Hand-over note after the customer visit: pneumatic two-finger parallel gripper

The customer's robots load and unload finished turned parts. Each part has a 16 mm round shank below a 24 mm collar and is gripped on the shank, which must not be marked. Heaviest part: 3.3 kg, held by friction. We expect to build 1,500 grippers a year.

**Performance**
- 10 mm stroke per jaw, both jaws moving together about the centre.
- 330 N closing force at each jaw at 6 bar. The air is filtered, and the supply can reach 8 bar.
- A full stroke in 0.1 s or less.

**Room and mass**
- Up to 145 mm across the fingers when fully open.
- Body up to 55 mm thick. The hose fitting may stand up to 35 mm proud of it.
- Up to 165 mm overall along the reach, with everything fitted.
- The part's axis at least 105 mm from the mounting base, to clear the machine's guard.
- Up to 1.1 kg complete with fingers.

**Must fit**
- Base: M6 screws on 66 x 38 mm with two 10 mm centring sleeves on a diagonal. Some adapters need M5 screws put in from the jaw side instead.
- Side: two M6 screws 66 mm apart, 24.5 mm from the base. The first cell mounts it this way.
- Air: G1/8 ports, and M5 hose-free ports 66 mm apart in the base. We supply the closing side's connection for 6 mm tube. The customer has a G1/8 fitting for the opening side.
- Fingers: the customer's pattern of two M6 screws 20 mm apart with 10 mm centring, so that fingers can be changed.
- Position switches, bought later: 4 mm round magnetic ones or a flush M8 inductive one.
- A passing 14 mm conduit has to be held on the gripper in the first cell.

**Surroundings**
Indoors, dry, some dust: IP40. Some cells will want to blow clean air through the gripper from an M5 connection.

# The design

**What the grip asks for**

At 330 N a jaw and a cautious friction coefficient of 0.1, two fingers hold 2 x 0.1 x 330 = 66 N. The part weighs 3.3 x 9.81 = 32 N, which leaves a factor of two for acceleration.

The harder load is tipping. The part's axis lies 119.2 mm above the base, and the middle of the jaw guide 39.5 mm. At 8 bar the grip rises to 330 x 8/6 = 440 N, so each guide carries 440 x 79.7 mm = 35 N m.

**One piston and a wedge**

Two pistons along the jaw axis, joined by racks and a pinion, could give the force. They need two bores, two sets of seals and a gear to keep the jaws centred. One piston that lifts a double wedge drives and centres both jaws, so I take that.

The wedge slopes 35 degrees from the piston's axis. A 10 mm jaw stroke then takes 10/tan 35 = 14.3 mm of piston travel. At 40 degrees the grip falls to about 283 N. At 30 degrees it rises, but the piston needs 3 mm more travel.

**An oval bore in a thin body**

Closing is the pulling side, so the rod's area is lost. The bore is 48 x 36 mm with round ends, 1,450 mm², less 131 mm² for the rod. At 6 bar that pulls with 1,319 x 0.6 = 791 N. With 60 per cent assumed to remain after sliding friction, each jaw gets 791/tan 35 x 0.6/2 = 339 N.

A round bore loses even at the full 55 mm of thickness. With the same 7 mm between bore and outside, where the switch slots also lie, it is 41 mm across and gives about 306 N. The oval is calculated to reach 330 N in a 50 mm body.

**Jaws that resist tipping**

Each steel jaw has a T-section: a neck 17.92 mm wide in an 18 mm slot guides it sideways, and a crossbar 27.6 mm wide takes the tipping. The jaw is 51 mm long. Fully open, 39.5 mm of it is still in the guide. There 35 N m becomes a pair of 1.3 kN forces and a peak of about 21 MPa on the shoulders. Greased, case-hardened 16MnCr5 on hard-anodised 7075 aluminium is meant to bear that without rolling elements, which a life test has yet to show.

The wedge is of the same steel. The outer face of each wing pushes its jaw open, and hook faces behind the wing pull it shut.

**Fingers that do not mark the part**

The weakest section of each finger is 31 mm above the foot, where the 15.5 x 18 mm shank is grooved for a screw head. At 8 bar the moment there is 440 x 34 mm = 15 N m, and the stress about 36 MPa. That is close to the strength of moist PA6, which would also bend by an estimated 2.7 mm, and a broken finger drops the part. The fingers are therefore 7075 aluminium, which bears over 400 MPa and bends by less than 0.1 mm.

Bare aluminium could mark the part, so only PA6 seats touch it. Each seat lies in a slot across the fingertip, held by an M3 screw whose head stays 1.2 mm below the part's shank. The aluminium keeps 0.5 mm clear of the collar's rim.

The seats meet the shank 3.5 mm before the jaws' closed end, so the part stops the jaws before the piston reaches its stop. Fully open, the finger faces stand 20.2 mm apart and the shank passes with 2.1 mm a side. The 24 mm collar is wider than that gap, but passes through the step in the fingertips, which is about 26.5 mm wide at the tip. So the gripper can come from the side or along the part's own axis.

Two steel bushes in each foot centre the finger in the jaw's 10 mm seats and carry the screws' preload to the jaw. The grip lifts the inner bush, so that one is threaded into the finger.

**Air without loose pipes**

Port A opens. A drilling leads down to the cover, where a channel takes the air under the piston. Port B closes, through an upright drilling and a slanted 2 mm one into the cylinder roof. A 0.07 s stroke moves the piston at 200 mm/s and needs 264 cm³/s, or 84 m/s in that 2 mm hole, well below the speed of sound. Two more drillings reach the hose-free ports, which are plugged until used. The purge port opens into the jaw guide and is plugged too.

**Showing where the jaws are**

Two magnets in the piston serve switches in two round slots on the port face. For an M8 inductive switch, each jaw carries a stepped steel cam, set by a screw against a spring. Turned one way round it signals closed, the other way round open. A bracket at the left end holds the switch. The right end has the same recess and threads.

**Making 1,500 a year**

The housing, cover, piston, wedge and jaws are milled from bar or plate. A die-cast housing would still need its bore, guide and ports machined, and would give up the strength of 7075. The wedge and jaws are hardened and then ground on their sliding faces. The fingers and their seats are milled from plate, so a new part shape needs no tool. The bushes are turned, the cams sawn from flat bar, and the top plate punched. Only the switch bracket is moulded, because bore, slit and screw holes then come in one shot.

Bought parts include the nitrile seals, magnets, dowels, screws, plugs, a swivel elbow for 6 mm tube, a check valve with its tee and a strap for the conduit.

**Putting it together and servicing it**

1. Plugs, dowels and rod seal go into the housing.
2. One jaw, with its cam, slides in from each end and is left 14 mm out.
3. The wedge comes down from the finger side. Its rod finds the bore, then its wings enter the jaws and draw them in.
4. The piston goes in from the base and is screwed to the rod. The cover closes the cylinder.
5. The top plate, bracket, fingers with their seats, elbow and strap follow.

Each finger comes off with two screws, reached from the finger end. One more then frees its seat. The piston and cover seals are reached from the base. The rod seal needs the wedge out.

**Check against the brief**

- Stroke 10 mm per jaw, centred: met. The piston's stops and the wedge set it.
- 330 N per jaw at 6 bar: not shown. The 339 N calculated is only 3 per cent over and rests on the assumed friction. The friction of the tipped jaws, wedge and seals has to be worked out, then tested. If less than 58.4 per cent remains, the wedge must go nearer to 30 degrees.
- 8 bar supply: to be tested for the rod's wear, named below. The fingers hold, with 36 MPa against over 400 MPa.
- 3.3 kg: to be tested, with oily parts and with the centre of mass away from the fingers. The factor of two is calculated for straight slipping only.
- No marks on the shank: to be tested.
- 0.1 s stroke: to be tested with the check valve fitted. 0.07 s expected without it.
- Across open fingers: 129.2 mm of 145, met.
- Body thickness 50 mm of 55, fitting 28.3 mm proud of 35 allowed: met.
- Overall along the reach, strap included: about 148 mm of 165, met.
- Part's axis 119.2 mm from the base, at least 105 asked: met.
- Mass: to be weighed with the check valve. An estimated 1.04 kg with fingers and fittings is inside the limit and leaves 60 g for the valve and its tee.
- Mounting, finger, air, switch and conduit interfaces: met, with M6 base threads on 66 x 38 mm, bored through for M5, and two 10 mm seats, side holes 66 mm apart at 24.5 mm, G1/8 ports, M5 ones 66 mm apart, M6 finger threads 20 mm apart with 10 mm seats, 4.2 and 8.1 mm switch bores and a 14 mm strap. The switching points of the magnetic switches are to be tested. The strap sits on the base face and must come off for base mounting. The conduit crosses under the base toward the side adapter, which must leave room for it there. The elbow has to be swung aside to reach the right-hand side screw. Only one M6 x 40 side screw and no centring sleeve are in the parts list, so the second screw and the sleeves must come with the adapter.
- IP40: to be tested. The gap under the top plate is 0.4 mm, but the guide's ends have no wipers, and the switch windows stand open until a switch is fitted. They are 8.5 mm wide and a 1 mm wire must not get in, but behind them lies only the blind cam slot of the jaw. With the jaws closed that slot ends 27 mm from the middle and the wedge's pocket 22 mm, and over the 5 mm between them the jaw has just 0.08 mm of play. The guide's ends are to be tested.
- 1,500 a year: the processes suit it. Not costed.

Weak spots, all still open:
- There is no spring, so without a valve the grip is lost if the air fails, and a falling part can hurt someone. A pilot-operated check valve for 6 mm tube, of at most 60 g with its tee, therefore comes in the box with each gripper. It goes into the closing tube close behind the elbow, with its pilot line teed off the opening tube, and the manual forbids gripping without it. Where the hose-free ports are used, the adapter must hold such a valve. It has a hand vent, as the jaws stay under pressure with the supply shut off. How long it holds has to be tested before the design is released. The model and its parts list still lack the valve and its tee.
- If only one finger touches the part at 8 bar, 2 x 440 = 880 N pushes the rod sideways on 6 mm of bearing length. That is 11 MPa on average, and more at the upper edge, because the force acts above the bearing. The edge pressure has to be worked out and a wear test passed before release, or the rod needs a longer boss.
- The wall between the mounting holes and the G1/8 ports is only 1.6 mm. The elbow's tapered thread spreads it, so a safe tightening torque has to be set, or the ports moved.

design.py (build123d, millimetres) builds the pieces and their assembly, and ends with product, the parts list, where each made piece names the folder of its shop programs. Its other words: bodies: what moves as one, the first standing still; joins: how the copies of a body hold; joints: a tree, each at 0 in the pose drawn; stops: copies that meet at the end of a range; loops: pins that close a linkage; order: each copy with the way it comes from, and how far; show: about six seconds of the product at work; stands: false if it is held, hung or bolted down; mounted: what a wall, door or bench holds; hosted: borne by the machine named in part_of; part_of: the larger machine; yearly: how many are made in a year; spec: the ratings, loads, sizes and flows of such a product; drives: what moves each axis; tools: tool points with their payload. Part 1 of 2:

FILE: design.py
"""Pneumatic two-finger parallel gripper, size 100, 10 mm stroke per jaw.

An oval piston lifts a wedge hook, whose two slanted T-wings spread the base jaws in the housing's T-slot.
Gripper axes: X is the jaws' travel, Y runs to the port face, Z from the mounting base to the fingers.
"""
from math import cos, radians, sin, tan

from build123d import *


# Threads: major diameter, pitch, tap drill
M2, M2_5, M3, M4 = (2, 0.4, 1.6), (2.5, 0.45, 2.05), (3, 0.5, 2.5), (4, 0.7, 3.3)
M5, M6, M10_FINE, G1_8 = (5, 0.8, 4.2), (6, 1, 5), (10, 1.25, 8.8), (9.728, 0.907, 8.8)
DRILL_POINT = 140
LEAD_IN = 0.3

# Motion
JAW_STROKE = 10
JAW_OPEN = 7.5
WEDGE_ANGLE = 35  # from the piston's axis
WEDGE_RATIO = tan(radians(WEDGE_ANGLE))
PISTON_STROKE = JAW_STROKE / WEDGE_RATIO
PISTON_LIFT = JAW_OPEN / WEDGE_RATIO

# Housing
GUIDE_L, BASE_L, THICK, HEIGHT = 100, 81, 50, 53
STEP_Z, BEVEL = 23.5, 3
FRONT = THICK / 2
RECESS_L, RECESS_H = 54, 6
GUIDE_FLOOR, BAR_W, BAR_H, NECK_W, LIP_BEVEL = 34, 28, 11, 18, 0.8
POCKET_L, POCKET_W, POCKET_R, POCKET_FLOOR = 44, 15, 4.5, 30  # room for the wedge

# Mounting faces: 66 x 38 for M6 from the base or M5 from the jaw side, with two seats for 10 h6 x 6.4 centring sleeves; 66 from the side for M6
MOUNT_X, MOUNT_Y, MOUNT_THREAD, MOUNT_THROUGH_D = 33, 19, 12, 5.1
MOUNT_BORE_D, MOUNT_BORE_DEPTH = 9, 7  # depth
SEAT_D, SEAT_DEPTH = 10, 2.5
SIDE_Z, SIDE_BORE_D, SIDE_BORE_DEPTH, M6_CLEAR = 24.5, 11, 18, 6.6  # depth
SPARE_Y, SPARE_TAP = 9, (M5, 7, 8.5)  # a tapped hole: thread, its depth, the drill's depth

# Air: G1/8 ports A (left, opens) and B (right, closes), M5 direct ports in the base, M5 purge port
PORT_X, PORT_Z, PORT_TAP = 24, 14.5, (G1_8, 7.5, 10.5)
DIRECT_TAP, DIRECT_PLUG_SINK = (M5, 7.5, 16), 2  # depths
PURGE_Z, PURGE_TAP = 45.5, (M5, 5.5, 7)
RISER_X, RISER_Y, RISER_D, RISER_TOP = 22, 15, 2.5, 30  # upright drillings under the ports
RISER_THREAD = 4.5  # for the plug under riser B
DUCT_D, DIRECT_DUCT_D, DUCT_START_X, DUCT_SLOPE = 2, 3, 26.4, 45  # slanted drillings

# Cylinder and piston
BORE_L, BORE_W, ROD_BORE_D = 48, 36, 13
BORE_LEAD, BORE_LEAD_ANGLE = 0.5, 30
BORE_END_X = (BORE_L - BORE_W) / 2
PISTON_H, PISTON_PLAY, PISTON_LOW = 8, 0.14, 2.4
FOOT_D, FOOT_H = 20, 0.5
DISH_D, DISH_DEPTH, ROD_SEAT_DEPTH = 20, 3, 1
RING_CORD, RING_GROOVE_Z, RING_GROOVE_W, RING_GLAND = 1.8, 4.4, 2.2, 1.55
MAGNET_D, MAGNET_H, MAGNET_Y, MAGNET_SEAT_D = 4, 3, 13.5, 4.1  # on the rod side, so that their whole travel lies beside the sensor slots
PISTON_SINK_D = 14
BOSS_D, BOSS_H = 19, 3.5  # the rod is guided from the boss up to the pocket's floor, on 6 mm of hard-anodised land
BOSS_Z = PISTON_LOW + PISTON_H - DISH_DEPTH + PISTON_STROKE
ROOF_Z = BOSS_Z + BOSS_H
ROD_GROOVE_D, ROD_GROOVE_Z, ROD_GROOVE_W = 15.4, 23, 2
ROD_SEAL = (12.5, 1.5)

# Cylinder cover
COVER_L, COVER_H = 53.9, 5.9
COVER_SCREW_X, COVER_SCREW_Y, COVER_TAP = 16.5, 21, (M4, 6.3, 7.5)
HEAD_POCKET_W, HEAD_POCKET_DEPTH, M4_CLEAR = 7.4, 3.1, 4.5
NOTCH_W, NOTCH_DEPTH, NOTCH_R = 14, 4.3, 4
WELL_GAP, WELL_DEPTH = 0.2, RECESS_H - PISTON_LOW  # the piston dips into the cover without touching its wall
DOWEL_X, DOWEL_Y, DOWEL_D, DOWEL_L, DOWEL_IN = 23.5, -19.5, 3, 8, 5  # two ISO 2338 pins line the well up with the bore
DOWEL_PRESS_D, DOWEL_SLIP_D, DOWEL_DRILL_D, DOWEL_SPARE = 2.98, 3.05, 2.7, 0.6
CHANNEL_DEPTH = 4.2  # leads the air under the piston
SEAL_CORD, SEAL_OFFSET, SEAL_EAR_R, SEAL_BEND_R = 1, 1.45, 2.8, 2.5
SEAL_GROOVE_W, SEAL_GROOVE_DEPTH = 1.3, 0.75

# Wedge hook
WEDGE_TOP_L, WEDGE_L, WEDGE_W, WEDGE_H = 30, 38, 14, 8
WING_T, HOOK_GROOVE_W, HOOK_GROOVE_DEPTH, HOOK_GROOVE_R = 4.5, 4, 3, 0.5
WING_LEAD, WING_LEAD_L = 0.8, 6  # bevels at the foot of each wing turn the wedge into line with the jaws
TOE_LEAD = 2  # a bevel under each toe meets the jaw's ramp, with the jaw up to 1.5 off its place
ROD_D, ROD_L, ROD_TAP = 12.92, 24, (M6, 10, 12.5)
ROD_LEAD, ROD_LEAD_ANGLE, RELIEF_D, RELIEF_W, RELIEF_RAMP = 0.6, 30, 12.4, 1.3, 0.7
ROD_END_Z = PISTON_H - DISH_DEPTH - ROD_SEAT_DEPTH
WEDGE_LOW = PISTON_LOW + ROD_END_Z + ROD_L

# Base jaw; its top has two M6 threads 20 apart with 10 H7 sleeve seats
JAW_L, JAW_H, JAW_INNER_X = 51, 20.2, 0.5
JAW_BAR_W, JAW_BEVEL, JAW_ROOT_R, GUIDE_PLAY = 27.6, 0.8, 0.8, 0.08
JAW_STEP_L, JAW_STEP_H, JAW_END_BEVEL = 19, 18.6, 0.6
JAW_LEAD = 0.5  # all round the end that enters the guide
MOUTH_L, MOUTH_DEPTH = 3.5, 2  # the slot's mouth and its ramp stay under the top plate with the jaw wide open
FINGER_HOLE_X, FINGER_PITCH, FINGER_TAP = 25, 20, (M6, 10.5, 12)
HOOK_PLAY, HOOK_SIDE_PLAY, LIP_T, LIP_H = 0.1, 0.3, 3.6, 2.5
GREASE_L, GREASE_DEPTH, GREASE_R, GREASE_LAND = 10, 0.5, 3, 1

# Switch cam, for a flush M8 inductive switch of 1.5 mm range set 0.5 from the tooth; all other steel passes 2 or more from the switch.
# The screw sets the spring between 3.5 and 8 long. Tooth outward (left jaw): on below a point from 5.1 to 0.6 mm of the stroke, for "closed".
# Tooth inward (right jaw): on above a point from 9.6 to 5.1 mm, for "open".
CAM_SLOT_W, CAM_SLOT_H, CAM_SLOT_R = 12.2, 7, 3.5
CAM_SLOT_L, CAM_AXIS_Z = 24.5, 4.6  # keeps the open jaw's own steel off the switch's face
CAM_W, CAM_H, CAM_BACK = 12, 6.5, 2.2  # the back lies that far above the screw's axis
CAM_L, TOOTH_L, TOOTH_H, CAM_HOLE_D, CAM_TAP = 14.5, 5, 2.2, 2.7, (M2_5, 7.8, 8.8)
SPRING_D, SPRING_WIRE, SPRING_L, SPRING_FREE, SPRING_COILS = 3.5, 0.3, 6, 11, 6

# Top plate; the screws' heads lie in pressed dimples, which nest in the housing's countersinks
PLATE_L, PLATE_W, PLATE_T, PLATE_R = 32, 44, 0.8, 4
PLATE_SCREW_X, PLATE_SCREW_Y, PLATE_TAP = 11, 17, (M3, 8, 9.3)
DIMPLE_D, DIMPLE_DEPTH, PLATE_HOLE_D = 6.72, 1.7, 3.4  # for ISO 10642 M3
PLATE_SINK_D = 6.8  # a little wider than the dimple, so that the screw draws the plate flat

# Fingers, measured from the gripping face and from the foot
FINGER_T, FINGER_L, FINGER_FACE_X = 18, 75.5, 0.1
FINGER_FOOT_X, FINGER_FOOT_H, FOOT_SLOPE, ROOT_R = 54.5, 15, 25, 5
SHANK_IN, SHANK_OUT, KNEE_Z, TIP_TAPER, TIP_R = 11, 26.5, 44.5, 20, 1
THROAT_Z, THROAT_R = 31, 24
GRIP_Z, GRIP_D, GRIP_BEVEL = 65, 16, 0.5  # for a 16 mm shank with a 24 mm collar
COLLAR_D, COLLAR_DEPTH, COLLAR_R, COLLAR_GAP = 24, 3, 1, 0.5  # the gap keeps the aluminium off the collar
GRIP_RESERVE = 3.5  # stroke left when the seats touch; at 8 bar a finger bends less than 0.1
GRIP_X = -GRIP_RESERVE - FINGER_FACE_X
GRIP_SEAT_T, GRIP_SEAT_H, GRIP_SEAT_PLAY = 9, 17, 0.2  # a PA6 seat lies in a slot across each fingertip
GRIP_SINK_D, GRIP_SINK_X, GRIP_SCREW_Y, GRIP_LAND_Y = 7, 5.5, -1.5, 4  # its M3 screw's head stays 1.2 below the shank, which bears on the land beside it
FINGER_BORE_D = 10.5
FINGER_SCREW_XS = [JAW_INNER_X + FINGER_HOLE_X - FINGER_FACE_X + k * FINGER_PITCH for k in (0, 1)]

# Two steel bushes centre each foot in the jaw's seats and carry the screws' preload to the jaw
BUSH_D, BUSH_BORE, FLANGE_D, FLANGE_H, FLANGE_PLAY = 9.98, 6.4, 13, 1.5, 0.2
LONG_BUSH_H, SHORT_BUSH_H, FINGER_SCREW_IN = 21, 11, 9  # the screws' heads above the jaw, and their reach into it
# The grip lifts the long, inner bush. It holds the finger by a thread, so that only the screw's head needs a way through the shank.
SPIGOT_L, BUSH_PILOT_Z, BUSH_PROUD, BUSH_TIP = 2.3, 5, 0.5, 0.7
LONG_FLANGE_H, SPIGOT_ROOT_R = 3, 0.3  # its flange passes the screw's preload to the jaw, and the seat's lead-in clears the radius
BUSH_KEY, BUSH_KEY_DEPTH = 6.35, 5  # driven home by a 1/4 inch hexagon bit

# Round slots for 4 mm magnetic switches, and the stop in the left one
SLOT_X, SLOT_W, SLOT_END, SLOT_D, SLOT_Y, SLOT_DRILL_END = 3, 3, 42.5, 4.2, 22.8, 40
STOP_D, STOP_L, STOP_Z = 4, 6, 30

# Bracket for an M8 inductive switch, and the window through which the switch sees the cam
BRACKET_L, BRACKET_W, BRACKET_H, BRACKET_R, BRACKET_Z = 15, 20, 12, 1, 15.5
BRACKET_SINK, BRACKET_PLAY, BRACKET_SEAT_R, BRACKET_DRAFT, BRACKET_BEVEL = 1, 0.8, 2.1, 0.6, 0.4
SWITCH_D, SWITCH_H, SLIT_W = 8.1, 5.6, 1
BRACKET_HOLES = [(-4, -6.6), (4, -6.6), (0, 6.6)]
BRACKET_HOLE_D, BRACKET_BORE_D, BRACKET_BORE_DEPTH, BRACKET_TAP = 2.95, 4.8, 2.5, (M2_5, 5.3, 6)
BRACKET_CORE_D, BRACKET_CORE_DEPTH = 2.9, 8
BRACKET_X = BASE_L / 2 - BRACKET_SINK
WINDOW_W = 8.5

# Labels
NAME_L, NAME_W, NAME_T, NAME_AT, NAME_GAP = 24, 9.4, 0.3, (-22.3, 39.9), 0.3
TAG_L, TAG_W, TAG_T, TAG_AT = 36, 18, 0.2, (24.4, 40.1)

# Push-in elbow, R1/8 to 6 mm tube
ELBOW_TURN, ELBOW_H, ELBOW_D, ELBOW_BORE, TUBE_D = 34, 21.5, 10, 4.5, 6
STUD_IN, STUD_OUT, HEX_AF, HEX_H = 5, 3.4, 11, 6.4
ELBOW_PAD_L, ELBOW_PAD_W, ELBOW_PAD_H = 7.5, 2.5, 0.2
ELBOW_SOCKET = [(8, 10), (11, 13.5), (16, 13.5), (16.5, 11.5), (18.7, 10.5)]  # distance from the bend, diameter
RELEASE_D, RELEASE_T, RELEASE_NECK_D, RELEASE_GAP, RELEASE_BARB = 13, 2.2, 8.5, 0.9, 0.5

# One-hole conduit strap on the base
STRAP_W, STRAP_T, STRAP_TAIL, STRAP_TURN = 15, 1.5, 6.5, 15
STRAP_LOOP_X, STRAP_LOOP_R, STRAP_H, STRAP_BEND_R, STRAP_END_GAP = 24, 8, 16.5, 2.5, 1.5
STRAP_RIB_W, STRAP_RIB_H, STRAP_RIB_START = 6, 1.2, 6

# Fasteners
STOP_SCREW_L, COVER_SCREW_L, PLUG_SINK = 4, 8, 0.5
MOUNT_SCREW_L, MOUNT_SCREW_SINK = 40, 7.5  # drawn only started in its hole; driven home, it reaches 8 into the robot's adapter
M5_WASHER = (5.3, 10, 1)  # bore, outside, thickness


def four(x, y):
    return [(i * x, j * y) for i in (-1, 1) for j in (-1, 1)]


MOUNT_HOLES = four(MOUNT_X, MOUNT_Y)
SEAT_HOLES = [(-MOUNT_X, MOUNT_Y), (MOUNT_X, -MOUNT_Y)]
SPARE_HOLES = four(MOUNT_X, SPARE_Y)
COVER_HOLES = four(COVER_SCREW_X, COVER_SCREW_Y)
DOWEL_HOLES = [(side * DOWEL_X, DOWEL_Y) for side in (-1, 1)]
PLATE_HOLES = four(PLATE_SCREW_X, PLATE_SCREW_Y)
MAGNET_HOLES = [(side * SLOT_X, MAGNET_Y) for side in (-1, 1)]
FRONT_FACE = Plane.XZ.offset(-FRONT)


def facing(point, outward):
    """A place on a face, with Z pointing out of the metal."""
    return Location(Plane(origin=point, z_dir=outward))


def end_face(side):
    """The floor of the bracket's recess at one end of the housing, with Y toward the port face."""
    return Plane(origin=(side * BRACKET_X, 0, BRACKET_Z), x_dir=(0, 0, -side), z_dir=(side, 0, 0))


def wing_plane(x, z):
    """Square to the slope of a wing whose outer face passes through x, z; local X points out of that face."""
    a = radians(WEDGE_ANGLE)
    return Plane(origin=(x, 0, z), x_dir=(cos(a), 0, sin(a)), z_dir=(-sin(a), 0, cos(a)))


JAW_WING = wing_plane(WEDGE_TOP_L / 2 - JAW_INNER_X, WEDGE_LOW + WEDGE_H - GUIDE_FLOOR)


def ducts():
    """The slanted air drillings as (start, end, diameter): each port to its direct port, and riser B to the cylinder's roof."""
    lines = [(Vector(side * DUCT_START_X, FRONT - PORT_TAP[2], PORT_Z), Vector(side * MOUNT_X, 0, PORT_Z), DIRECT_DUCT_D) for side in (-1, 1)]
    outward = Vector(RISER_X - BORE_END_X, RISER_Y, 0)
    corner = Vector(BORE_END_X, 0, ROOF_Z) + outward.normalized() * BORE_W / 2
    rise = (outward.length - BORE_W / 2) * tan(radians(DUCT_SLOPE))
    return lines + [(corner, Vector(RISER_X, RISER_Y, ROOF_Z + rise), DUCT_D)]


def hole(*steps, lead=LEAD_IN, point=True, behind=0):
    """What a stepped hole takes away, down from z = 0; steps are (diameter, depth), and the last ends in the drill's point."""
    radius = steps[0][0] / 2
    corners, top = [(0, behind)] + [(radius + lead, behind)] * bool(lead), -lead or behind
    for d, depth in steps:
        corners += [(d / 2, top), (d / 2, -depth)]
        top = -depth
    corners.append((0, top - point * d / 2 / tan(radians(DRILL_POINT / 2))))
    with BuildPart() as cutter:
        with BuildSketch(Plane.XZ):
            Polygon(*reversed(corners), align=None)
        revolve(axis=Axis.Z)
    return cutter.part


def tapped(thread, depth, drilled, **options):
    return hole((thread[0], depth), (thread[2], drilled), **options)


def oval(grow=0.0):
    """The cylinder's outline, grown all round."""
    with BuildSketch() as outline:
        SlotOverall(BORE_L + 2 * grow, BORE_W + 2 * grow)
    return outline.sketch


def air_channel(width):
    """From the left half of the cylinder out to riser A."""
    start, end = Vector(-BORE_END_X, 0), Vector(-RISER_X, RISER_Y)
    with BuildSketch() as outline:
        SlotCenterPoint((start + end) / 2, end, width)
    return outline.sketch


def seal_line(grow=0.0):
    """What the cover seal's centre line encloses: the cylinder, and an ear round riser A."""
    cylinder, ear = oval(SEAL_OFFSET + grow), air_channel(2 * (SEAL_EAR_R + grow))
    with BuildSketch() as outline:
        add(cylinder)
        add(ear)
        corners = [v for v in outline.vertices() if v.X < -BORE_END_X - 1 and cylinder.distance_to(v) < 1e-4]
        fillet(corners, SEAL_BEND_R - grow)
    return outline.sketch


def finger_outline():
    root_z = FINGER_FOOT_H + (FINGER_FOOT_X - SHANK_OUT) * tan(radians(FOOT_SLOPE))
    tip_x = SHANK_OUT - (FINGER_L - KNEE_Z) * tan(radians(TIP_TAPER))
    nose_z = THROAT_Z + (THROAT_R**2 - (THROAT_R - SHANK_IN) ** 2) ** 0.5
    with BuildSketch() as outline:
        with BuildLine():
            Polyline((SHANK_IN, THROAT_Z), (SHANK_IN, 0), (FINGER_FOOT_X, 0), (FINGER_FOOT_X, FINGER_FOOT_H),
                     (SHANK_OUT, root_z), (SHANK_OUT, KNEE_Z), (tip_x, FINGER_L), (0, FINGER_L), (0, nose_z))
            RadiusArc((0, nose_z), (SHANK_IN, THROAT_Z), THROAT_R)
        make_face()
        fillet(outline.vertices().sort_by_distance((SHANK_OUT, root_z, 0))[0], ROOT_R)
        fillet(outline.vertices().sort_by_distance((0, FINGER_L, 0))[0], TIP_R)
        with Locations((0, GRIP_Z)):
            Rectangle(2 * GRIP_SEAT_T, GRIP_SEAT_H, mode=Mode.SUBTRACT)
    return outline.sketch


def jaw_section(height):
    """Crossbar and neck, with the guide's floor at y = 0."""
    low, shoulder = GUIDE_PLAY / 2, BAR_H - GUIDE_PLAY / 2
    with BuildSketch() as section:
        with Locations((0, low)):
            Rectangle(JAW_BAR_W, shoulder - low, align=(Align.CENTER, Align.MIN))
            chamfer(section.vertices(), JAW_BEVEL)
            Rectangle(NECK_W - GUIDE_PLAY, height - low, align=(Align.CENTER, Align.MIN))
        fillet(section.vertices().sort_by_distance((0, shoulder, 0))[:2], JAW_ROOT_R)
    return section.sketch


def make_housing():
    with BuildPart() as housing:
        # stepped body with bevelled guide
        with BuildSketch(Plane.XZ):
            Rectangle(BASE_L, STEP_Z, align=(Align.CENTER, Align.MIN))
            with Locations((0, STEP_Z)):
                Rectangle(GUIDE_L, HEIGHT - STEP_Z, align=(Align.CENTER, Align.MIN))
            Rectangle(RECESS_L, RECESS_H, align=(Align.CENTER, Align.MIN), mode=Mode.SUBTRACT)
        extrude(amount=FRONT, both=True)
        with BuildSketch() as plan:
            Rectangle(GUIDE_L, THICK)
            chamfer(plan.vertices(), BEVEL)
        extrude(amount=HEIGHT, mode=Mode.INTERSECT)
        with BuildSketch(Plane.YZ) as section:
            Rectangle(THICK, HEIGHT, align=(Align.CENTER, Align.MIN))
            chamfer(section.vertices().group_by(Axis.Y)[-1], BEVEL)
            # T-slot
            with Locations((0, GUIDE_FLOOR)):
                Rectangle(BAR_W, BAR_H, align=(Align.CENTER, Align.MIN), mode=Mode.SUBTRACT)
                Rectangle(NECK_W, HEIGHT, align=(Align.CENTER, Align.MIN), mode=Mode.SUBTRACT)
            chamfer(section.vertices().sort_by_distance((0, GUIDE_FLOOR + BAR_H, 0))[:2], LIP_BEVEL)
        extrude(amount=GUIDE_L / 2, both=True, mode=Mode.INTERSECT)
        # lead-ins at both mouths of the T-slot, and the broken edges of the two legs
        ends = housing.edges().filter_by(lambda e: abs(e.center().X) > GUIDE_L / 2 - 1e-3)
        chamfer(ends.filter_by(lambda e: abs(e.center().Y) < BAR_W / 2 + 1 and STEP_Z + 1 < e.center().Z < HEIGHT - 1), LEAD_IN)
        chamfer(housing.edges().group_by(Axis.Z)[0], LEAD_IN)
        with BuildSketch(Plane.XY.offset(POCKET_FLOOR)):
            RectangleRounded(POCKET_L, POCKET_W, POCKET_R)
        extrude(amount=GUIDE_FLOOR - POCKET_FLOOR, mode=Mode.SUBTRACT)

        # cylinder, rod boss and seal groove
        extrude(Pos(0, 0, RECESS_H) * oval(), amount=ROOF_Z - RECESS_H, mode=Mode.SUBTRACT)
        mouth = housing.edges().filter_by_position(Axis.Z, RECESS_H, RECESS_H).filter_by(lambda e: abs(e.center().Y) < FRONT - 1 and abs(e.center().X) < BORE_L / 2 + 1)
        seat = housing.faces().filter_by(Plane.XY).filter_by_position(Axis.Z, RECESS_H, RECESS_H)[0]
        chamfer(mouth, BORE_LEAD * tan(radians(BORE_LEAD_ANGLE)), BORE_LEAD, reference=seat)
        with BuildSketch(Plane.XY.offset(BOSS_Z)):
            Circle(BOSS_D / 2)
        extrude(amount=BOSS_H)
        with Locations((0, 0, POCKET_FLOOR)):
            add(hole((ROD_BORE_D, POCKET_FLOOR - BOSS_Z), point=False), mode=Mode.SUBTRACT)
        with BuildSketch(Plane.XY.offset(ROD_GROOVE_Z)):
            Circle(ROD_GROOVE_D / 2)
        extrude(amount=ROD_GROOVE_W, mode=Mode.SUBTRACT)

        # holes from the base
        for x, y in MOUNT_HOLES:
            seat = [(SEAT_D, SEAT_DEPTH)] * ((x, y) in SEAT_HOLES)
            with Locations(facing((x, y, 0), (0, 0, -1))):
                add(hole(*seat, (M6[0], MOUNT_THREAD), (MOUNT_THROUGH_D, HEIGHT), point=False), mode=Mode.SUBTRACT)
        with Locations(*[facing((x, y, 0), (0, 0, -1)) for x, y in SPARE_HOLES]):
            add(tapped(*SPARE_TAP), mode=Mode.SUBTRACT)
        with Locations(*[facing((side * MOUNT_X, 0, 0), (0, 0, -1)) for side in (-1, 1)]):
            add(tapped(*DIRECT_TAP), mode=Mode.SUBTRACT)
        with Locations(*[facing((x, y, RECESS_H), (0, 0, -1)) for x, y in COVER_HOLES]):
            add(tapped(*COVER_TAP), mode=Mode.SUBTRACT)
        with Locations(*[facing((x, y, RECESS_H), (0, 0, -1)) for x, y in DOWEL_HOLES]):
            add(hole((DOWEL_PRESS_D, DOWEL_IN), (DOWEL_DRILL_D, DOWEL_IN + DOWEL_SPARE)), mode=Mode.SUBTRACT)
        with Locations(facing((-RISER_X, RISER_Y, RECESS_H), (0, 0, -1))):
            add(hole((RISER_D, PORT_Z - RECESS_H), lead=0), mode=Mode.SUBTRACT)
        with Locations(facing((RISER_X, RISER_Y, RECESS_H), (0, 0, -1))):
            add(tapped(M3, RISER_THREAD, RISER_TOP - RECESS_H, lead=0), mode=Mode.SUBTRACT)

        # holes from the jaw side
        with BuildSketch(Plane.XY.offset(HEIGHT)):
            with Locations(*MOUNT_HOLES):
                Circle(MOUNT_BORE_D / 2)
        extrude(amount=-MOUNT_BORE_DEPTH, mode=Mode.SUBTRACT)
        with Locations(*[(x, y, HEIGHT) for x, y in PLATE_HOLES]):
            add(tapped(*PLATE_TAP, lead=(PLATE_SINK_D - M3[0]) / 2), mode=Mode.SUBTRACT)

        # port face
        for side in (-1, 1):
            with Locations(facing((side * MOUNT_X, FRONT, SIDE_Z), (0, 1, 0))):
                add(hole((SIDE_BORE_D, SIDE_BORE_DEPTH), (M6_CLEAR, THICK), lead=0), mode=Mode.SUBTRACT)
            with Locations(facing((side * PORT_X, FRONT, PORT_Z), (0, 1, 0))):
                add(tapped(*PORT_TAP, point=False), mode=Mode.SUBTRACT)
            with Locations(facing((side * SLOT_X, SLOT_Y, RECESS_H), (0, 0, -1))):
                add(hole((SLOT_D, SLOT_DRILL_END - RECESS_H), lead=0), mode=Mode.SUBTRACT)
        with BuildSketch(FRONT_FACE):
            with Locations(*[(side * SLOT_X, SLOT_END / 2) for side in (-1, 1)]):
                SlotOverall(SLOT_END, SLOT_W, rotation=90)
        extrude(amount=FRONT - SLOT_Y, mode=Mode.SUBTRACT)
        with Locations(facing((0, FRONT, PURGE_Z), (0, 1, 0))):
            add(tapped(*PURGE_TAP), mode=Mode.SUBTRACT)
            add(hole((DUCT_D, FRONT - NECK_W / 2), lead=0), mode=Mode.SUBTRACT)
        with BuildSketch(FRONT_FACE):
            with Locations(NAME_AT):
                SlotOverall(NAME_L + NAME_GAP, NAME_W + NAME_GAP)
        extrude(amount=NAME_T, mode=Mode.SUBTRACT)
        for start, end, d in ducts():
            with Locations(facing(start, start - end)):
                add(hole((d, (end - start).length), lead=0, behind=d), mode=Mode.SUBTRACT)

        # both ends: the bracket's recess and threads, and the switch's window
        for side in (-1, 1):
            with BuildSketch(end_face(side)):
                RectangleRounded(BRACKET_L + BRACKET_PLAY, BRACKET_W + BRACKET_PLAY, BRACKET_SEAT_R)
            extrude(amount=BRACKET_SINK, mode=Mode.SUBTRACT)
            with Locations(*[end_face(side).location * Pos(x, y) for x, y in BRACKET_HOLES]):
                add(tapped(*BRACKET_TAP), mode=Mode.SUBTRACT)
            with BuildSketch(Plane.XY.offset(STEP_Z)):
                with Locations((side * (BRACKET_X + SWITCH_H + WINDOW_W / 2), 0)):
                    SlotCenterToCenter(WINDOW_W, WINDOW_W)
            extrude(amount=GUIDE_FLOOR - STEP_Z, mode=Mode.SUBTRACT)
    return housing.part


def make_cover():
    """z = 0 is the seal face; the outside lies below it."""
    with BuildPart() as cover:
        with BuildSketch():
            Rectangle(COVER_L, THICK)
        extrude(amount=-COVER_H)
        chamfer(cover.edges().group_by(Axis.Z)[0], LEAD_IN)
        with BuildSketch():
            with Locations((0, FRONT)):
                RectangleRounded(NOTCH_W, 2 * NOTCH_DEPTH, NOTCH_R)
            with Locations(*COVER_HOLES):
                Circle(M4_CLEAR / 2)
        extrude(amount=-COVER_H, mode=Mode.SUBTRACT)
        with Locations(*DOWEL_HOLES):
            depth = DOWEL_L - DOWEL_IN + DOWEL_SPARE
            add(hole((DOWEL_SLIP_D, depth), (DOWEL_DRILL_D, depth + DOWEL_SPARE)), mode=Mode.SUBTRACT)
        with BuildSketch(Plane.XY.offset(-COVER_H)):
            for x, y in COVER_HOLES:
                SlotCenterPoint((x, FRONT * y / COVER_SCREW_Y), (x, y), HEAD_POCKET_W)
        extrude(amount=HEAD_POCKET_DEPTH, mode=Mode.SUBTRACT)
        extrude(oval(WELL_GAP), amount=-WELL_DEPTH, mode=Mode.SUBTRACT)
        extrude(air_channel(RISER_D), amount=CHANNEL_DEPTH, dir=(0, 0, -1), mode=Mode.SUBTRACT)
        groove = seal_line(SEAL_GROOVE_W / 2) - seal_line(-SEAL_GROOVE_W / 2)
        extrude(groove, amount=SEAL_GROOVE_DEPTH, dir=(0, 0, -1), mode=Mode.SUBTRACT)
    return cover.part


def make_piston():
    with BuildPart() as piston:
        extrude(Pos(0, 0, FOOT_H) * oval(-PISTON_PLAY / 2), amount=PISTON_H - FOOT_H)
        chamfer(piston.edges().group_by(Axis.Z)[-1] + piston.edges().group_by(Axis.Z)[0], LEAD_IN)
        extrude(Pos(0, 0, RING_GROOVE_Z) * (oval() - oval(-RING_GLAND)), amount=RING_GROOVE_W, mode=Mode.SUBTRACT)
        # the foot stops on the cover and lets the air under the piston
        with BuildSketch():
            Circle(FOOT_D / 2)
        extrude(amount=FOOT_H)
        with Locations((0, 0, PISTON_H)):
            add(hole((DISH_D, DISH_DEPTH), (ROD_BORE_D, DISH_DEPTH + ROD_SEAT_DEPTH), point=False), mode=Mode.SUBTRACT)
        with Locations(facing((0, 0, 0), (0, 0, -1))):
            CounterSinkHole(M6_CLEAR / 2, PISTON_SINK_D / 2, counter_sink_angle=90)
        with BuildSketch(Plane.XY.offset(PISTON_H)):
            with Locations(*MAGNET_HOLES):
                Circle(MAGNET_SEAT_D / 2)
        extrude(amount=-MAGNET_H, mode=Mode.SUBTRACT)
    return piston.part


def make_wedge_hook():
    """z = 0 is the underside of the head; the rod hangs below it."""
    toe_z = WEDGE_H - (WEDGE_L - WEDGE_TOP_L) / 2 / WEDGE_RATIO
    lead = ROD_LEAD * tan(radians(ROD_LEAD_ANGLE))
    with BuildPart() as wedge:
        with BuildSketch(Plane.XZ):
            Polygon((0, 0), (WEDGE_L / 2 - TOE_LEAD, 0), (WEDGE_L / 2, TOE_LEAD), (WEDGE_L / 2, toe_z), (WEDGE_TOP_L / 2, WEDGE_H), (0, WEDGE_H), align=None)
        extrude(amount=WEDGE_W / 2, both=True)
        # the grooves behind each wing make the hook
        with BuildSketch(wing_plane(WEDGE_TOP_L / 2, WEDGE_H)):
            with Locations(*[(-WING_T, side * WEDGE_W / 2) for side in (-1, 1)]):
                RectangleRounded(HOOK_GROOVE_W, 2 * HOOK_GROOVE_DEPTH, HOOK_GROOVE_R, align=(Align.MAX, Align.CENTER))
        extrude(amount=2 * WEDGE_H, both=True, mode=Mode.SUBTRACT)
        with BuildSketch(Plane.YZ.offset(WEDGE_L / 2)):
            with Locations(*[(side * WEDGE_W / 2, 0) for side in (-1, 1)]):
                RegularPolygon(WING_LEAD, 4)
        extrude(amount=-WING_LEAD_L, mode=Mode.SUBTRACT)
        mirror(about=Plane.YZ)
        with BuildSketch(Plane.XZ):
            Polygon((0, -ROD_L), (ROD_D / 2 - lead, -ROD_L), (ROD_D / 2, ROD_LEAD - ROD_L), (ROD_D / 2, -RELIEF_W),
                    (RELIEF_D / 2, RELIEF_RAMP - RELIEF_W), (RELIEF_D / 2, 0), (0, 0), align=None)
        revolve(axis=Axis.Z)
        with Locations(facing((0, 0, -ROD_L), (0, 0, -1))):
            add(tapped(*ROD_TAP), mode=Mode.SUBTRACT)
    return wedge.part


def make_base_jaw():
    """The origin lies at the inner end, on the guide's floor."""
    neck_w, shoulder = NECK_W - GUIDE_PLAY, BAR_H - GUIDE_PLAY / 2
    slot_w, mouth_z = WEDGE_W + HOOK_SIDE_PLAY, JAW_STEP_H - MOUTH_DEPTH
    with BuildPart() as jaw:
        extrude(Plane.YZ * jaw_section(JAW_H), amount=JAW_L, dir=(1, 0, 0))
        # the step passes under the top plate, and its ramp leads the wing into the slot
        with BuildSketch(Plane.XZ):
            Polygon((0, mouth_z), (MOUTH_L, mouth_z), (MOUTH_L + MOUTH_DEPTH, JAW_STEP_H), (JAW_STEP_L, JAW_STEP_H), (JAW_STEP_L, JAW_H), (0, JAW_H), align=None)
        extrude(amount=NECK_W / 2, both=True, mode=Mode.SUBTRACT)
        # lead-in all round the inner end, and bevels at the outer end
        chamfer(jaw.faces().sort_by(Axis.X)[0].edges(), JAW_LEAD)
        with BuildSketch() as plan:
            Rectangle(JAW_L, JAW_BAR_W, align=(Align.MIN, Align.CENTER))
            chamfer(plan.vertices().group_by(Axis.X)[-1], JAW_BEVEL)
        extrude(amount=JAW_H, mode=Mode.INTERSECT)
        chamfer(jaw.edges().filter_by(Axis.Y).group_by(Axis.Z)[0].sort_by(Axis.X)[-1], JAW_END_BEVEL)
        # a grease pocket in each shoulder
        with BuildSketch(Plane.XY.offset(shoulder)):
            with Locations(*[(JAW_L / 2, side * ((neck_w + GREASE_L) / 2 + GREASE_LAND)) for side in (-1, 1)]):
                RectangleRounded(GREASE_L, GREASE_L, GREASE_R)
        extrude(amount=-GREASE_DEPTH, mode=Mode.SUBTRACT)
        # slanted T-slot for the wing
        with BuildSketch(JAW_WING):
            with Locations((HOOK_PLAY / 2, 0)):
                Rectangle(JAW_H, slot_w, align=(Align.MAX, Align.CENTER))
            with Locations(*[(-WING_T - HOOK_PLAY / 2, side * slot_w / 2) for side in (-1, 1)]):
                Rectangle(LIP_T, 2 * LIP_H, align=(Align.MAX, Align.CENTER), mode=Mode.SUBTRACT)
        extrude(amount=JAW_H, both=True, mode=Mode.SUBTRACT)
        # slot and thread for the switch cam
        with BuildSketch():
            with Locations((JAW_L, 0)):
                RectangleRounded(2 * CAM_SLOT_L, CAM_SLOT_W, CAM_SLOT_R)
        extrude(amount=CAM_SLOT_H, mode=Mode.SUBTRACT)
        with Locations(facing((JAW_L - CAM_SLOT_L, 0, CAM_AXIS_Z), (1, 0, 0))):
            add(tapped(*CAM_TAP), mode=Mode.SUBTRACT)
        # finger threads: the inner one is blind, the outer one runs into the cam's slot
        with Locations((FINGER_HOLE_X, 0, JAW_H)):
            add(hole((SEAT_D, SEAT_DEPTH), (M6[0], FINGER_TAP[1]), (M6[2], FINGER_TAP[2]), point=False), mode=Mode.SUBTRACT)
        with Locations((FINGER_HOLE_X + FINGER_PITCH, 0, JAW_H)):
            add(hole((SEAT_D, SEAT_DEPTH), (M6[0], JAW_H - CAM_SLOT_H)), mode=Mode.SUBTRACT)
    return jaw.part


def make_right_finger():
    """The origin lies in the plane of the gripping face, at the level of the foot."""
    with BuildPart() as finger:
        extrude(Plane.XZ * finger_outline(), amount=FINGER_T / 2, both=True)
        # the step takes the workpiece's collar
        with BuildPart(mode=Mode.SUBTRACT) as collar:
            with BuildSketch(Plane.XZ.offset(-FINGER_T / 2)):
                with Locations((GRIP_X, GRIP_Z)):
                    Circle(COLLAR_D / 2 + COLLAR_GAP)
            extrude(amount=COLLAR_DEPTH + COLLAR_GAP)
            fillet(collar.edges().group_by(Axis.Y)[0], COLLAR_R)
        # thread for the seat's screw, right through the tip
        with Locations(facing((GRIP_SEAT_T, GRIP_SCREW_Y, GRIP_Z), (-1, 0, 0))):
            add(hole((M3[0], FINGER_T), point=False), mode=Mode.SUBTRACT)
        # recess, bored pilot and thread for the long bush, and the way for its screw's head
        inner, outer = FINGER_SCREW_XS
        with Locations(facing((inner, 0, 0), (0, 0, -1))):
            add(hole((FLANGE_D + FLANGE_PLAY, LONG_FLANGE_H), lead=0, point=False), mode=Mode.SUBTRACT)
        with Locations(facing((inner, 0, LONG_FLANGE_H), (0, 0, -1))):
            add(hole((M10_FINE[0], LONG_BUSH_H - LONG_FLANGE_H), point=False), mode=Mode.SUBTRACT)
        with Locations((inner, 0, LONG_BUSH_H - BUSH_PROUD)):
            Cylinder(FINGER_BORE_D / 2, FINGER_L, align=(Align.CENTER, Align.CENTER, Align.MIN), mode=Mode.SUBTRACT)
        # bore and counterbore for the short bush
        with Locations((outer, 0, SHORT_BUSH_H - FLANGE_H)):
            add(hole((SEAT_D, SHORT_BUSH_H), point=False), mode=Mode.SUBTRACT)
            Cylinder((FLANGE_D + FLANGE_PLAY) / 2, FINGER_L, align=(Align.CENTER, Align.CENTER, Align.MIN), mode=Mode.SUBTRACT)
    return finger.part


def make_left_finger():
    with BuildPart() as finger:
        add(make_right_finger())
        mirror(about=Plane.YZ, mode=Mode.REPLACE)
    return finger.part


def make_grip_seat():
    """The origin lies in the plane of the gripping face, level with the workpiece's axis."""
    with BuildPart() as seat:
        with BuildSketch(Plane.XZ.offset(COLLAR_DEPTH - FINGER_T / 2)) as outline:
            Rectangle(GRIP_SEAT_T, GRIP_SEAT_H - GRIP_SEAT_PLAY, align=(Align.MIN, Align.CENTER))
            chamfer(outline.vertices().group_by(Axis.X)[-1], LEAD_IN)
            with Locations((GRIP_X, 0)):
                Circle(GRIP_D / 2, mode=Mode.SUBTRACT)
        extrude(amount=FINGER_T - COLLAR_DEPTH)
        with Locations(facing((GRIP_X, FINGER_T / 2 - COLLAR_DEPTH, 0), (0, 1, 0))):
            add(hole((GRIP_D, 2 * GRIP_BEVEL), lead=GRIP_BEVEL, point=False), mode=Mode.SUBTRACT)
        # countersink, and the way for the screw's head
        with Locations(facing((GRIP_SINK_X, GRIP_SCREW_Y, 0), (-1, 0, 0))):
            add(hole((PLATE_HOLE_D, GRIP_SEAT_T), lead=(GRIP_SINK_D - PLATE_HOLE_D) / 2, point=False), mode=Mode.SUBTRACT)
            Cylinder(GRIP_SINK_D / 2, GRIP_SEAT_T, align=(Align.CENTER, Align.CENTER, Align.MIN), mode=Mode.SUBTRACT)
    return seat.part


def make_top_plate():
    rim, floor = DIMPLE_D / 2, DIMPLE_D / 2 - DIMPLE_DEPTH
    with BuildPart() as plate:
        with BuildSketch():
            RectangleRounded(PLATE_L, PLATE_W, PLATE_R)
        extrude(amount=PLATE_T)
        with Locations(*PLATE_HOLES):
            Cone(floor, rim, DIMPLE_DEPTH, align=(Align.CENTER, Align.CENTER, Align.MAX))
        with Locations(*[(x, y, PLATE_T) for x, y in PLATE_HOLES]):
            Cone(floor, rim, DIMPLE_DEPTH, align=(Align.CENTER, Align.CENTER, Align.MAX), mode=Mode.SUBTRACT)
            Hole(PLATE_HOLE_D / 2)
    return plate.part


def make_long_bush():
    """z = 0 lies on the jaw; the spigot hangs below it."""
    spigot, shank, flange = BUSH_D / 2, M10_FINE[0] / 2, FLANGE_D / 2
    with BuildPart() as bush:
        with BuildSketch(Plane.XZ) as profile:
            Polygon((0, -SPIGOT_L), (spigot - LEAD_IN, -SPIGOT_L), (spigot, LEAD_IN - SPIGOT_L), (spigot, 0), (flange, 0), (flange, LONG_FLANGE_H),
                    (shank, LONG_FLANGE_H), (shank, LONG_BUSH_H - BUSH_TIP), (shank - BUSH_TIP, LONG_BUSH_H), (0, LONG_BUSH_H), align=None)
            fillet(profile.vertices().sort_by_distance((spigot, 0, 0))[0], SPIGOT_ROOT_R)
        revolve(axis=Axis.Z)
        Hole(BUSH_BORE / 2)
        with BuildSketch(Plane.XY.offset(-SPIGOT_L)):
            RegularPolygon(BUSH_KEY / 2, 6, major_radius=False)
        extrude(amount=BUSH_KEY_DEPTH, mode=Mode.SUBTRACT)
    return bush.part


def make_short_bush():
    """z = 0 is level with the jaw's top; the bush stands on the floor of its seat, and its flange holds the finger's heel down."""
    with BuildPart() as bush:
        with BuildSketch(Plane.XY.offset(-SEAT_DEPTH)):
            Circle(BUSH_D / 2)
        extrude(amount=SEAT_DEPTH + SHORT_BUSH_H)
        chamfer(bush.edges().group_by(Axis.Z)[0], LEAD_IN)
        with BuildSketch(Plane.XY.offset(SHORT_BUSH_H)):
            Circle(FLANGE_D / 2)
        extrude(amount=-FLANGE_H)
        Hole(BUSH_BORE / 2)
    return bush.part


def make_switch_cam():
    """Z runs along the adjusting screw; the tooth points to -Y, at the far end."""
    with BuildPart() as cam:
        with BuildSketch():
            with Locations((0, CAM_BACK)):
                Rectangle(CAM_W, CAM_H, align=(Align.CENTER, Align.MAX))
            Circle(CAM_HOLE_D / 2, mode=Mode.SUBTRACT)
        extrude(amount=CAM_L)
        with Locations((0, CAM_BACK - CAM_H)):
            Box(CAM_W, TOOTH_H, CAM_L - TOOTH_L, align=(Align.CENTER, Align.MIN, Align.MIN), mode=Mode.SUBTRACT)
    return cam.part


def make_cam_spring():
    with BuildPart() as spring:
        with BuildSketch():
            Circle(SPRING_D / 2)
            Circle(SPRING_D / 2 - SPRING_WIRE, mode=Mode.SUBTRACT)
        extrude(amount=SPRING_L)
    return spring.part


def make_sensor_stop():
    with BuildPart() as stop:
        Cylinder(STOP_D / 2, STOP_L)
        chamfer(stop.edges().filter_by(GeomType.CIRCLE), LEAD_IN)
        with Locations(Plane.XZ):
            Hole(M2[0] / 2)
    return stop.part


def make_sensor_bracket():
    """z = 0 lies on the housing; the switch runs along X."""
    with BuildPart() as bracket:
        with BuildSketch():
            RectangleRounded(BRACKET_L, BRACKET_W, BRACKET_R)
        extrude(amount=BRACKET_H, taper=BRACKET_DRAFT)
        chamfer(bracket.edges().group_by(Axis.Z)[-1], BRACKET_BEVEL)
        # the single screw draws the slit shut on the switch
        with BuildSketch(Plane.YZ):
            with Locations((0, SWITCH_H)):
                Circle(SWITCH_D / 2)
                Rectangle(BRACKET_W, SLIT_W, align=(Align.MIN, Align.CENTER))
        extrude(amount=BRACKET_L, both=True, mode=Mode.SUBTRACT)
        with BuildSketch(Plane.XY.offset(BRACKET_H)):
            with Locations(*BRACKET_HOLES):
                Circle(BRACKET_BORE_D / 2)
        extrude(amount=-BRACKET_BORE_DEPTH, mode=Mode.SUBTRACT)
        with BuildSketch(Plane.XY.offset(BRACKET_H)):
            with Locations(*BRACKET_HOLES):
                Circle(BRACKET_HOLE_D / 2)
        extrude(amount=-BRACKET_H, taper=BRACKET_DRAFT, mode=Mode.SUBTRACT)
        # the clamping screw's hole widens again below the slit
        with BuildSketch():
            with Locations(BRACKET_HOLES[-1]):
                Circle(BRACKET_HOLE_D / 2)
        extrude(amount=SWITCH_H, taper=BRACKET_DRAFT, mode=Mode.SUBTRACT)
        # cored from the back between the two fixing screws
        with BuildSketch():
            with Locations((0, BRACKET_HOLES[0][1])):
                Circle(BRACKET_CORE_D / 2)
        extrude(amount=BRACKET_CORE_DEPTH, taper=BRACKET_DRAFT, mode=Mode.SUBTRACT)
    return bracket.part


# Bought parts


def make_name_plate():
    with BuildPart() as label:
        with BuildSketch():
            SlotOverall(NAME_L, NAME_W)
        extrude(amount=NAME_T)
    return label.part


def make_tag():
    with BuildPart() as label:
        with BuildSketch():
            Rectangle(TAG_L, TAG_W)
        extrude(amount=TAG_T)
    return label.part


def make_piston_seal():
    """Four-lobed ring, stretched over the oval piston."""
    lobe = RING_CORD / 4
    line = oval(-RING_GLAND / 2).wire()
    with BuildPart() as seal:
        with BuildSketch(Plane(origin=line @ 0, x_dir=(0, 0, 1), z_dir=line % 0)):
            Rectangle(2.8 * lobe, 2.8 * lobe)
            with GridLocations(2.2 * lobe, 2.2 * lobe, 2, 2):
                Circle(0.9 * lobe)
        sweep(path=line)
    return seal.part


def make_cover_seal():
    line = seal_line().wire()
    with BuildPart() as seal:
        with BuildSketch(Plane(origin=line @ 0, z_dir=line % 0)):
            Circle(SEAL_CORD / 2)
        sweep(path=line)
    return seal.part


def make_rod_seal():
    with BuildPart() as seal:
        Torus(sum(ROD_SEAL) / 2, ROD_SEAL[1] / 2)
    return seal.part


def make_magnet():
    with BuildPart() as magnet:
        Cylinder(MAGNET_D / 2, MAGNET_H, align=(Align.CENTER, Align.CENTER, Align.MIN))
    return magnet.part


def make_dowel():
    with BuildPart() as dowel:
        Cylinder(DOWEL_D / 2, DOWEL_L, align=(Align.CENTER, Align.CENTER, Align.MIN))
        chamfer(dowel.edges().filter_by(GeomType.CIRCLE), LEAD_IN)
    return dowel.part


def make_elbow():
    """z = 0 is the port face; the tube leaves along X."""
    mouth = ELBOW_SOCKET[-1][0]
    arm = Plane.XY.offset(ELBOW_H)
    with BuildPart() as elbow:
        with BuildSketch(Plane.XY.offset(STUD_OUT)):
            RegularPolygon(HEX_AF / 2, 6, major_radius=False, rotation=30 - ELBOW_TURN)
        extrude(amount=HEX_H)
        with BuildPart(mode=Mode.INTERSECT) as crown:
            with Locations((0, 0, STUD_OUT + HEX_H / 2)):
                Cylinder(HEX_AF / 2 + 1, HEX_H)
            chamfer(crown.edges().filter_by(GeomType.CIRCLE), 0.9)
        with BuildSketch(Plane.XY.offset(-STUD_IN)):
            Circle(G1_8[0] / 2)
        extrude(amount=STUD_IN + STUD_OUT)
        with BuildSketch(Plane.XY.offset(STUD_OUT + HEX_H)):
            Circle(ELBOW_D / 2 - 0.1)
        extrude(amount=ELBOW_H - STUD_OUT - HEX_H)
        with BuildSketch(arm):
            with BuildLine():
                CenterArc((0, 0), ELBOW_D / 2, 90, 90)
                Polyline((0, ELBOW_D / 2), *[(x, d / 2) for x, d in ELBOW_SOCKET], (mouth, 0), (-ELBOW_D / 2, 0))
            make_face()
        revolve(axis=Axis(arm.origin, arm.x_dir))
        # flat pads of the forged bend
        with BuildSketch(arm):
            with Locations((ELBOW_PAD_L / 2 + 1, 0)):
                RectangleRounded(ELBOW_PAD_L, ELBOW_PAD_W, 0.5)
        extrude(amount=ELBOW_D / 2 + ELBOW_PAD_H)
        with BuildSketch(Plane.XZ):
            with Locations((0, ELBOW_H - ELBOW_D / 2)):
                RectangleRounded(ELBOW_PAD_W + 1, ELBOW_PAD_L / 2, 0.5)
        extrude(amount=ELBOW_D / 2 + ELBOW_PAD_H, both=True)
        with Locations(facing((0, 0, -STUD_IN), (0, 0, -1))):
            add(hole((ELBOW_BORE, STUD_IN + ELBOW_H + 1)), mode=Mode.SUBTRACT)
        with Locations(facing((mouth, 0, ELBOW_H), (1, 0, 0))):
            add(hole((RELEASE_NECK_D, RELEASE_T), (TUBE_D, mouth - ELBOW_D / 2), (ELBOW_BORE - 0.5, mouth), lead=0), mode=Mode.SUBTRACT)
        with BuildSketch(Plane.YZ.offset(mouth - RELEASE_T)):
            with Locations((0, ELBOW_H)):
                Circle(RELEASE_NECK_D / 2 + RELEASE_BARB)
        extrude(amount=2 * RELEASE_BARB, mode=Mode.SUBTRACT)
    return elbow.part


def make_release_ring():
    """z = 0 is the elbow's mouth."""
    with BuildPart() as ring:
        with Locations((0, 0, RELEASE_GAP + RELEASE_T / 2)):
            Cylinder(RELEASE_D / 2, RELEASE_T)
        fillet(ring.edges().filter_by(GeomType.CIRCLE), 0.5)
        with BuildSketch(Plane.XY.offset(-RELEASE_T)):
            Circle(RELEASE_NECK_D / 2)
        extrude(amount=RELEASE_T + RELEASE_GAP)
        with BuildSketch(Plane.XY.offset(-RELEASE_T)):
            Circle(RELEASE_NECK_D / 2 + RELEASE_BARB)
        extrude(amount=2 * RELEASE_BARB)
        Hole(TUBE_D / 2)
    return ring.part


def make_conduit_strap():
    """z = 0 lies on the base, with the screw's hole at the origin."""
    near, far, spring_z = STRAP_LOOP_X - STRAP_LOOP_R, STRAP_LOOP_X + STRAP_LOOP_R, STRAP_H - STRAP_LOOP_R
    with BuildPart() as strap:
        with BuildLine(Plane.XZ) as loop:
            foot = Line((STRAP_RIB_START, STRAP_T / 2), (near - STRAP_BEND_R, STRAP_T / 2))
            bend = JernArc(foot @ 1, foot % 1, STRAP_BEND_R, 90)
            Line(bend @ 1, (near, spring_z))
            RadiusArc((near, spring_z), (STRAP_LOOP_X, STRAP_H), STRAP_LOOP_R)
            RadiusArc((STRAP_LOOP_X, STRAP_H), (far, spring_z), STRAP_LOOP_R)
            Line((far, spring_z), (far, STRAP_END_GAP))
        with Locations((-STRAP_TAIL, 0)):
            Box(STRAP_TAIL + STRAP_RIB_START, STRAP_W, STRAP_T, align=(Align.MIN, Align.CENTER, Align.MIN))
        # a stiffening rib runs from the washer through the bend and round the loop
        with BuildSketch(Plane.YZ.offset(STRAP_RIB_START).shift_origin((STRAP_RIB_START, 0, STRAP_T / 2))):
            Rectangle(STRAP_W, STRAP_T)
            with BuildLine():
                rib = ThreePointArc((-STRAP_RIB_W / 2, STRAP_T / 2), (0, STRAP_T / 2 + STRAP_RIB_H), (STRAP_RIB_W / 2, STRAP_T / 2))
                Line(rib @ 1, rib @ 0)
            make_face()
        sweep(path=loop.wire())
        fillet(strap.edges().filter_by(Axis.Z).group_by(Axis.X)[0], STRAP_W / 3)
        with Locations((0, 0, STRAP_T)):
            Hole(M5[0] / 2 + LEAD_IN, STRAP_T)
    return strap.part


def make_washer(bore, outside, thickness):
    with BuildPart() as washer:
        with BuildSketch():
            Circle(outside / 2)
            Circle(bore / 2, mode=Mode.SUBTRACT)
        extrude(amount=thickness)
    return washer.part


def socket_screw(profile, key, key_depth):
    """A screw from its half section (radius, z), listed from the tip up, with a hexagon socket in its top."""
    with BuildPart() as screw:
        with BuildSketch(Plane.XZ):
            Polygon((0, profile[0][1]), *profile, (0, profile[-1][1]), align=None)
        revolve(axis=Axis.Z)
        with BuildSketch(Plane.XY.offset(profile[-1][1])):
            RegularPolygon(key / 2, 6, major_radius=False)
        extrude(amount=-key_depth, mode=Mode.SUBTRACT)
    return screw.part


def tip(d, length):
    return [(0.4 * d, -length), (d / 2, 0.1 * d - length)]


def make_cap_screw(d, length, head_d, head_h, key):
    head = [(d / 2, 0), (head_d / 2, 0), (head_d / 2, 0.9 * head_h), (head_d / 2 - 0.1 * head_h, head_h)]
    return socket_screw(tip(d, length) + head, key, 0.55 * head_h)


def make_countersunk_screw(d, length, key):
    return socket_screw(tip(d, length) + [(d / 2, -0.62 * d), (1.12 * d, 0)], key, 0.44 * d)


def make_set_screw(d, length, key):
    return socket_screw(tip(d, length) + [(d / 2, 0)], key, 0.39 * length)

LYING = Pos(0, 0, FRONT) * Rot(90, 0, 0)
DOWN = Rot(180, 0, 0)
ON_FRONT = Rot(-90, 0, 0)
ON_END = Rot(0, 90, 0) * Rot(0, 0, 90)
PISTON_AT = LYING * Pos(0, 0, PISTON_LOW + PISTON_LIFT)
JAWS_AT = [LYING * Rot(0, 0, turn) * Pos(JAW_INNER_X + JAW_OPEN, 0, GUIDE_FLOOR) for turn in (180, 0)]
CAMS_AT = [jaw * Pos(JAW_L - CAM_SLOT_L, 0, CAM_AXIS_Z) * ON_END for jaw in JAWS_AT]
INNER_AT, OUTER_AT = ([jaw * Pos(FINGER_HOLE_X + k * FINGER_PITCH, 0, JAW_H) for jaw in JAWS_AT] for k in (0, 1))
FINGER_X, FINGER_Z = FINGER_FACE_X + JAW_OPEN, GUIDE_FLOOR + JAW_H
GRIPS_AT = [LYING * Pos(side * FINGER_X, 0, FINGER_Z + GRIP_Z) * Rot(0, turn, 0) for side, turn in ((-1, 180), (1, 0))]
BRACKET_AT = LYING * end_face(-1).location
ELBOW_AT = LYING * Pos(PORT_X, FRONT, PORT_Z) * ON_FRONT * Rot(0, 0, -ELBOW_TURN)
STRAP_AT = LYING * Pos(-MOUNT_X, -SPARE_Y, 0) * DOWN * Rot(0, 0, STRAP_TURN)
STOP_AT = LYING * Pos(-SLOT_X, SLOT_Y, STOP_Z)

if __name__ == "__main__":
    base_jaw, cam, spring, magnet, dowel = make_base_jaw(), make_switch_cam(), make_cam_spring(), make_magnet(), make_dowel()
    long_bush, short_bush, grip_seat = make_long_bush(), make_short_bush(), make_grip_seat()
    cover_screw = make_cap_screw(4, COVER_SCREW_L, 7, 2.8, 2.5)
    long_screw, finger_screw = (make_cap_screw(6, length + FINGER_SCREW_IN, 10, 6, 5) for length in (LONG_BUSH_H, SHORT_BUSH_H))
    cam_screw = make_cap_screw(2.5, 25, 4.5, 2.5, 2)
    bracket_screw = make_cap_screw(2.5, 14, 4.5, 2.5, 2)
    plate_screw = make_countersunk_screw(3, 8, 2)
    seat_screw = make_countersunk_screw(3, 10, 2)
    port_plug = make_set_screw(5, 4, 2.5)
    assembly = Compound(children=[
        LYING * make_housing(),  # Housing-1
        LYING * Pos(0, 0, RECESS_H) * make_cover(),  # Cylinder cover-1
        LYING * Pos(0, 0, RECESS_H - SEAL_GROOVE_DEPTH / 2) * make_cover_seal(),  # Cover seal-1
        *[LYING * Pos(x, y, RECESS_H - COVER_H + HEAD_POCKET_DEPTH) * DOWN * cover_screw for x, y in COVER_HOLES],  # Cover screw
        *[LYING * Pos(x, y, RECESS_H + DOWEL_IN - DOWEL_L) * dowel for x, y in DOWEL_HOLES],  # Cover dowel
        LYING * Pos(0, 0, ROD_GROOVE_Z + ROD_GROOVE_W / 2) * make_rod_seal(),  # Rod seal-1
        PISTON_AT * make_piston(),  # Piston-1
        PISTON_AT * Pos(0, 0, RING_GROOVE_Z + RING_GROOVE_W / 2) * make_piston_seal(),  # Piston seal-1
        *[PISTON_AT * Pos(x, y, PISTON_H - MAGNET_H) * magnet for x, y in MAGNET_HOLES],  # Magnet
        PISTON_AT * Pos(0, 0, PISTON_SINK_D / 2 - 1.12 * M6[0]) * DOWN * make_countersunk_screw(6, 12, 4),  # Piston screw-1
        PISTON_AT * Pos(0, 0, ROD_END_Z + ROD_L) * make_wedge_hook(),  # Wedge hook-1
        *[place * base_jaw for place in JAWS_AT],  # Base jaw
        *[place * spring for place in CAMS_AT],  # Cam spring
        CAMS_AT[0] * Pos(0, 0, SPRING_L) * cam,  # Switch cam-1
        CAMS_AT[1] * Pos(0, 0, SPRING_L + CAM_L) * Rot(0, 180, 0) * cam,  # Switch cam-2
        *[place * Pos(0, 0, SPRING_L + CAM_L) * cam_screw for place in CAMS_AT],  # Cam screw
        LYING * Pos(-FINGER_X, 0, FINGER_Z) * make_left_finger(),  # Left finger-1
        LYING * Pos(FINGER_X, 0, FINGER_Z) * make_right_finger(),  # Right finger-1
        *[place * grip_seat for place in GRIPS_AT],  # Grip seat
        *[place * Pos(GRIP_SINK_X + GRIP_SINK_D / 2 - 1.12 * M3[0], GRIP_SCREW_Y, 0) * Rot(0, -90, 0) * seat_screw for place in GRIPS_AT],  # Seat screw
        *[place * long_bush for place in INNER_AT],  # Long bush
        *[place * short_bush for place in OUTER_AT],  # Short bush
        *[place * Pos(0, 0, LONG_BUSH_H) * long_screw for place in INNER_AT],  # Long finger screw
        *[place * Pos(0, 0, SHORT_BUSH_H) * finger_screw for place in OUTER_AT],  # Finger screw
        LYING * Pos(0, 0, HEIGHT) * make_top_plate(),  # Top plate-1
        *[LYING * Pos(x, y, HEIGHT + PLATE_T) * plate_screw for x, y in PLATE_HOLES],  # Plate screw
        *[LYING * Pos(side * MOUNT_X, 0, DIRECT_PLUG_SINK) * DOWN * port_plug for side in (-1, 1)],  # Port plug
        LYING * Pos(0, FRONT, PURGE_Z) * ON_FRONT * port_plug,  # Port plug-3
        LYING * Pos(RISER_X, RISER_Y, RECESS_H + PLUG_SINK) * DOWN * make_set_screw(3, 3, 1.5),  # Riser plug-1
        BRACKET_AT * make_sensor_bracket(),  # Sensor bracket-1
        *[BRACKET_AT * Pos(x, y, BRACKET_H - BRACKET_BORE_DEPTH) * bracket_screw for x, y in BRACKET_HOLES],  # Bracket screw
        STOP_AT * make_sensor_stop(),  # Sensor stop-1
        STOP_AT * Pos(0, STOP_SCREW_L - SLOT_D / 2, 0) * ON_FRONT * make_set_screw(2, STOP_SCREW_L, 0.9),  # Stop screw-1
        ELBOW_AT * make_elbow(),  # Elbow-1
        ELBOW_AT * Pos(ELBOW_SOCKET[-1][0], 0, ELBOW_H) * ON_END * make_release_ring(),  # Release ring-1
        STRAP_AT * make_conduit_strap(),  # Conduit strap-1
        STRAP_AT * Pos(0, 0, STRAP_T) * make_washer(*M5_WASHER),  # Strap washer-1
        STRAP_AT * Pos(0, 0, STRAP_T + M5_WASHER[2]) * make_cap_screw(5, 8, 8.5, 5, 4),  # Strap screw-1
        LYING * Pos(-MOUNT_X, FRONT - MOUNT_SCREW_SINK, SIDE_Z) * ON_FRONT * make_cap_screw(6, MOUNT_SCREW_L, 10, 6, 5),  # Mounting screw-1
        LYING * Pos(NAME_AT[0], FRONT - NAME_T, NAME_AT[1]) * ON_FRONT * make_name_plate(),  # Name plate-1
        LYING * Pos(TAG_AT[0], FRONT, TAG_AT[1]) * ON_FRONT * make_tag(),  # Tag-1
    ])


def lying(x, y, z):
    return [x, -z, y + FRONT]


def copies(name, *numbers):
    return [f"{name}-{n}" for n in numbers]


def put(names, way, travel, **more):
    return {"put": names, "from": way, "travel": travel, **more}


def jaw_body(n, finger):
    return [f"{name}-{n}" for name in ("Base jaw", "Switch cam", "Cam spring", "Cam screw", "Long bush", "Short bush", "Long finger screw", "Finger screw", "Grip seat", "Seat screw")] + [finger]
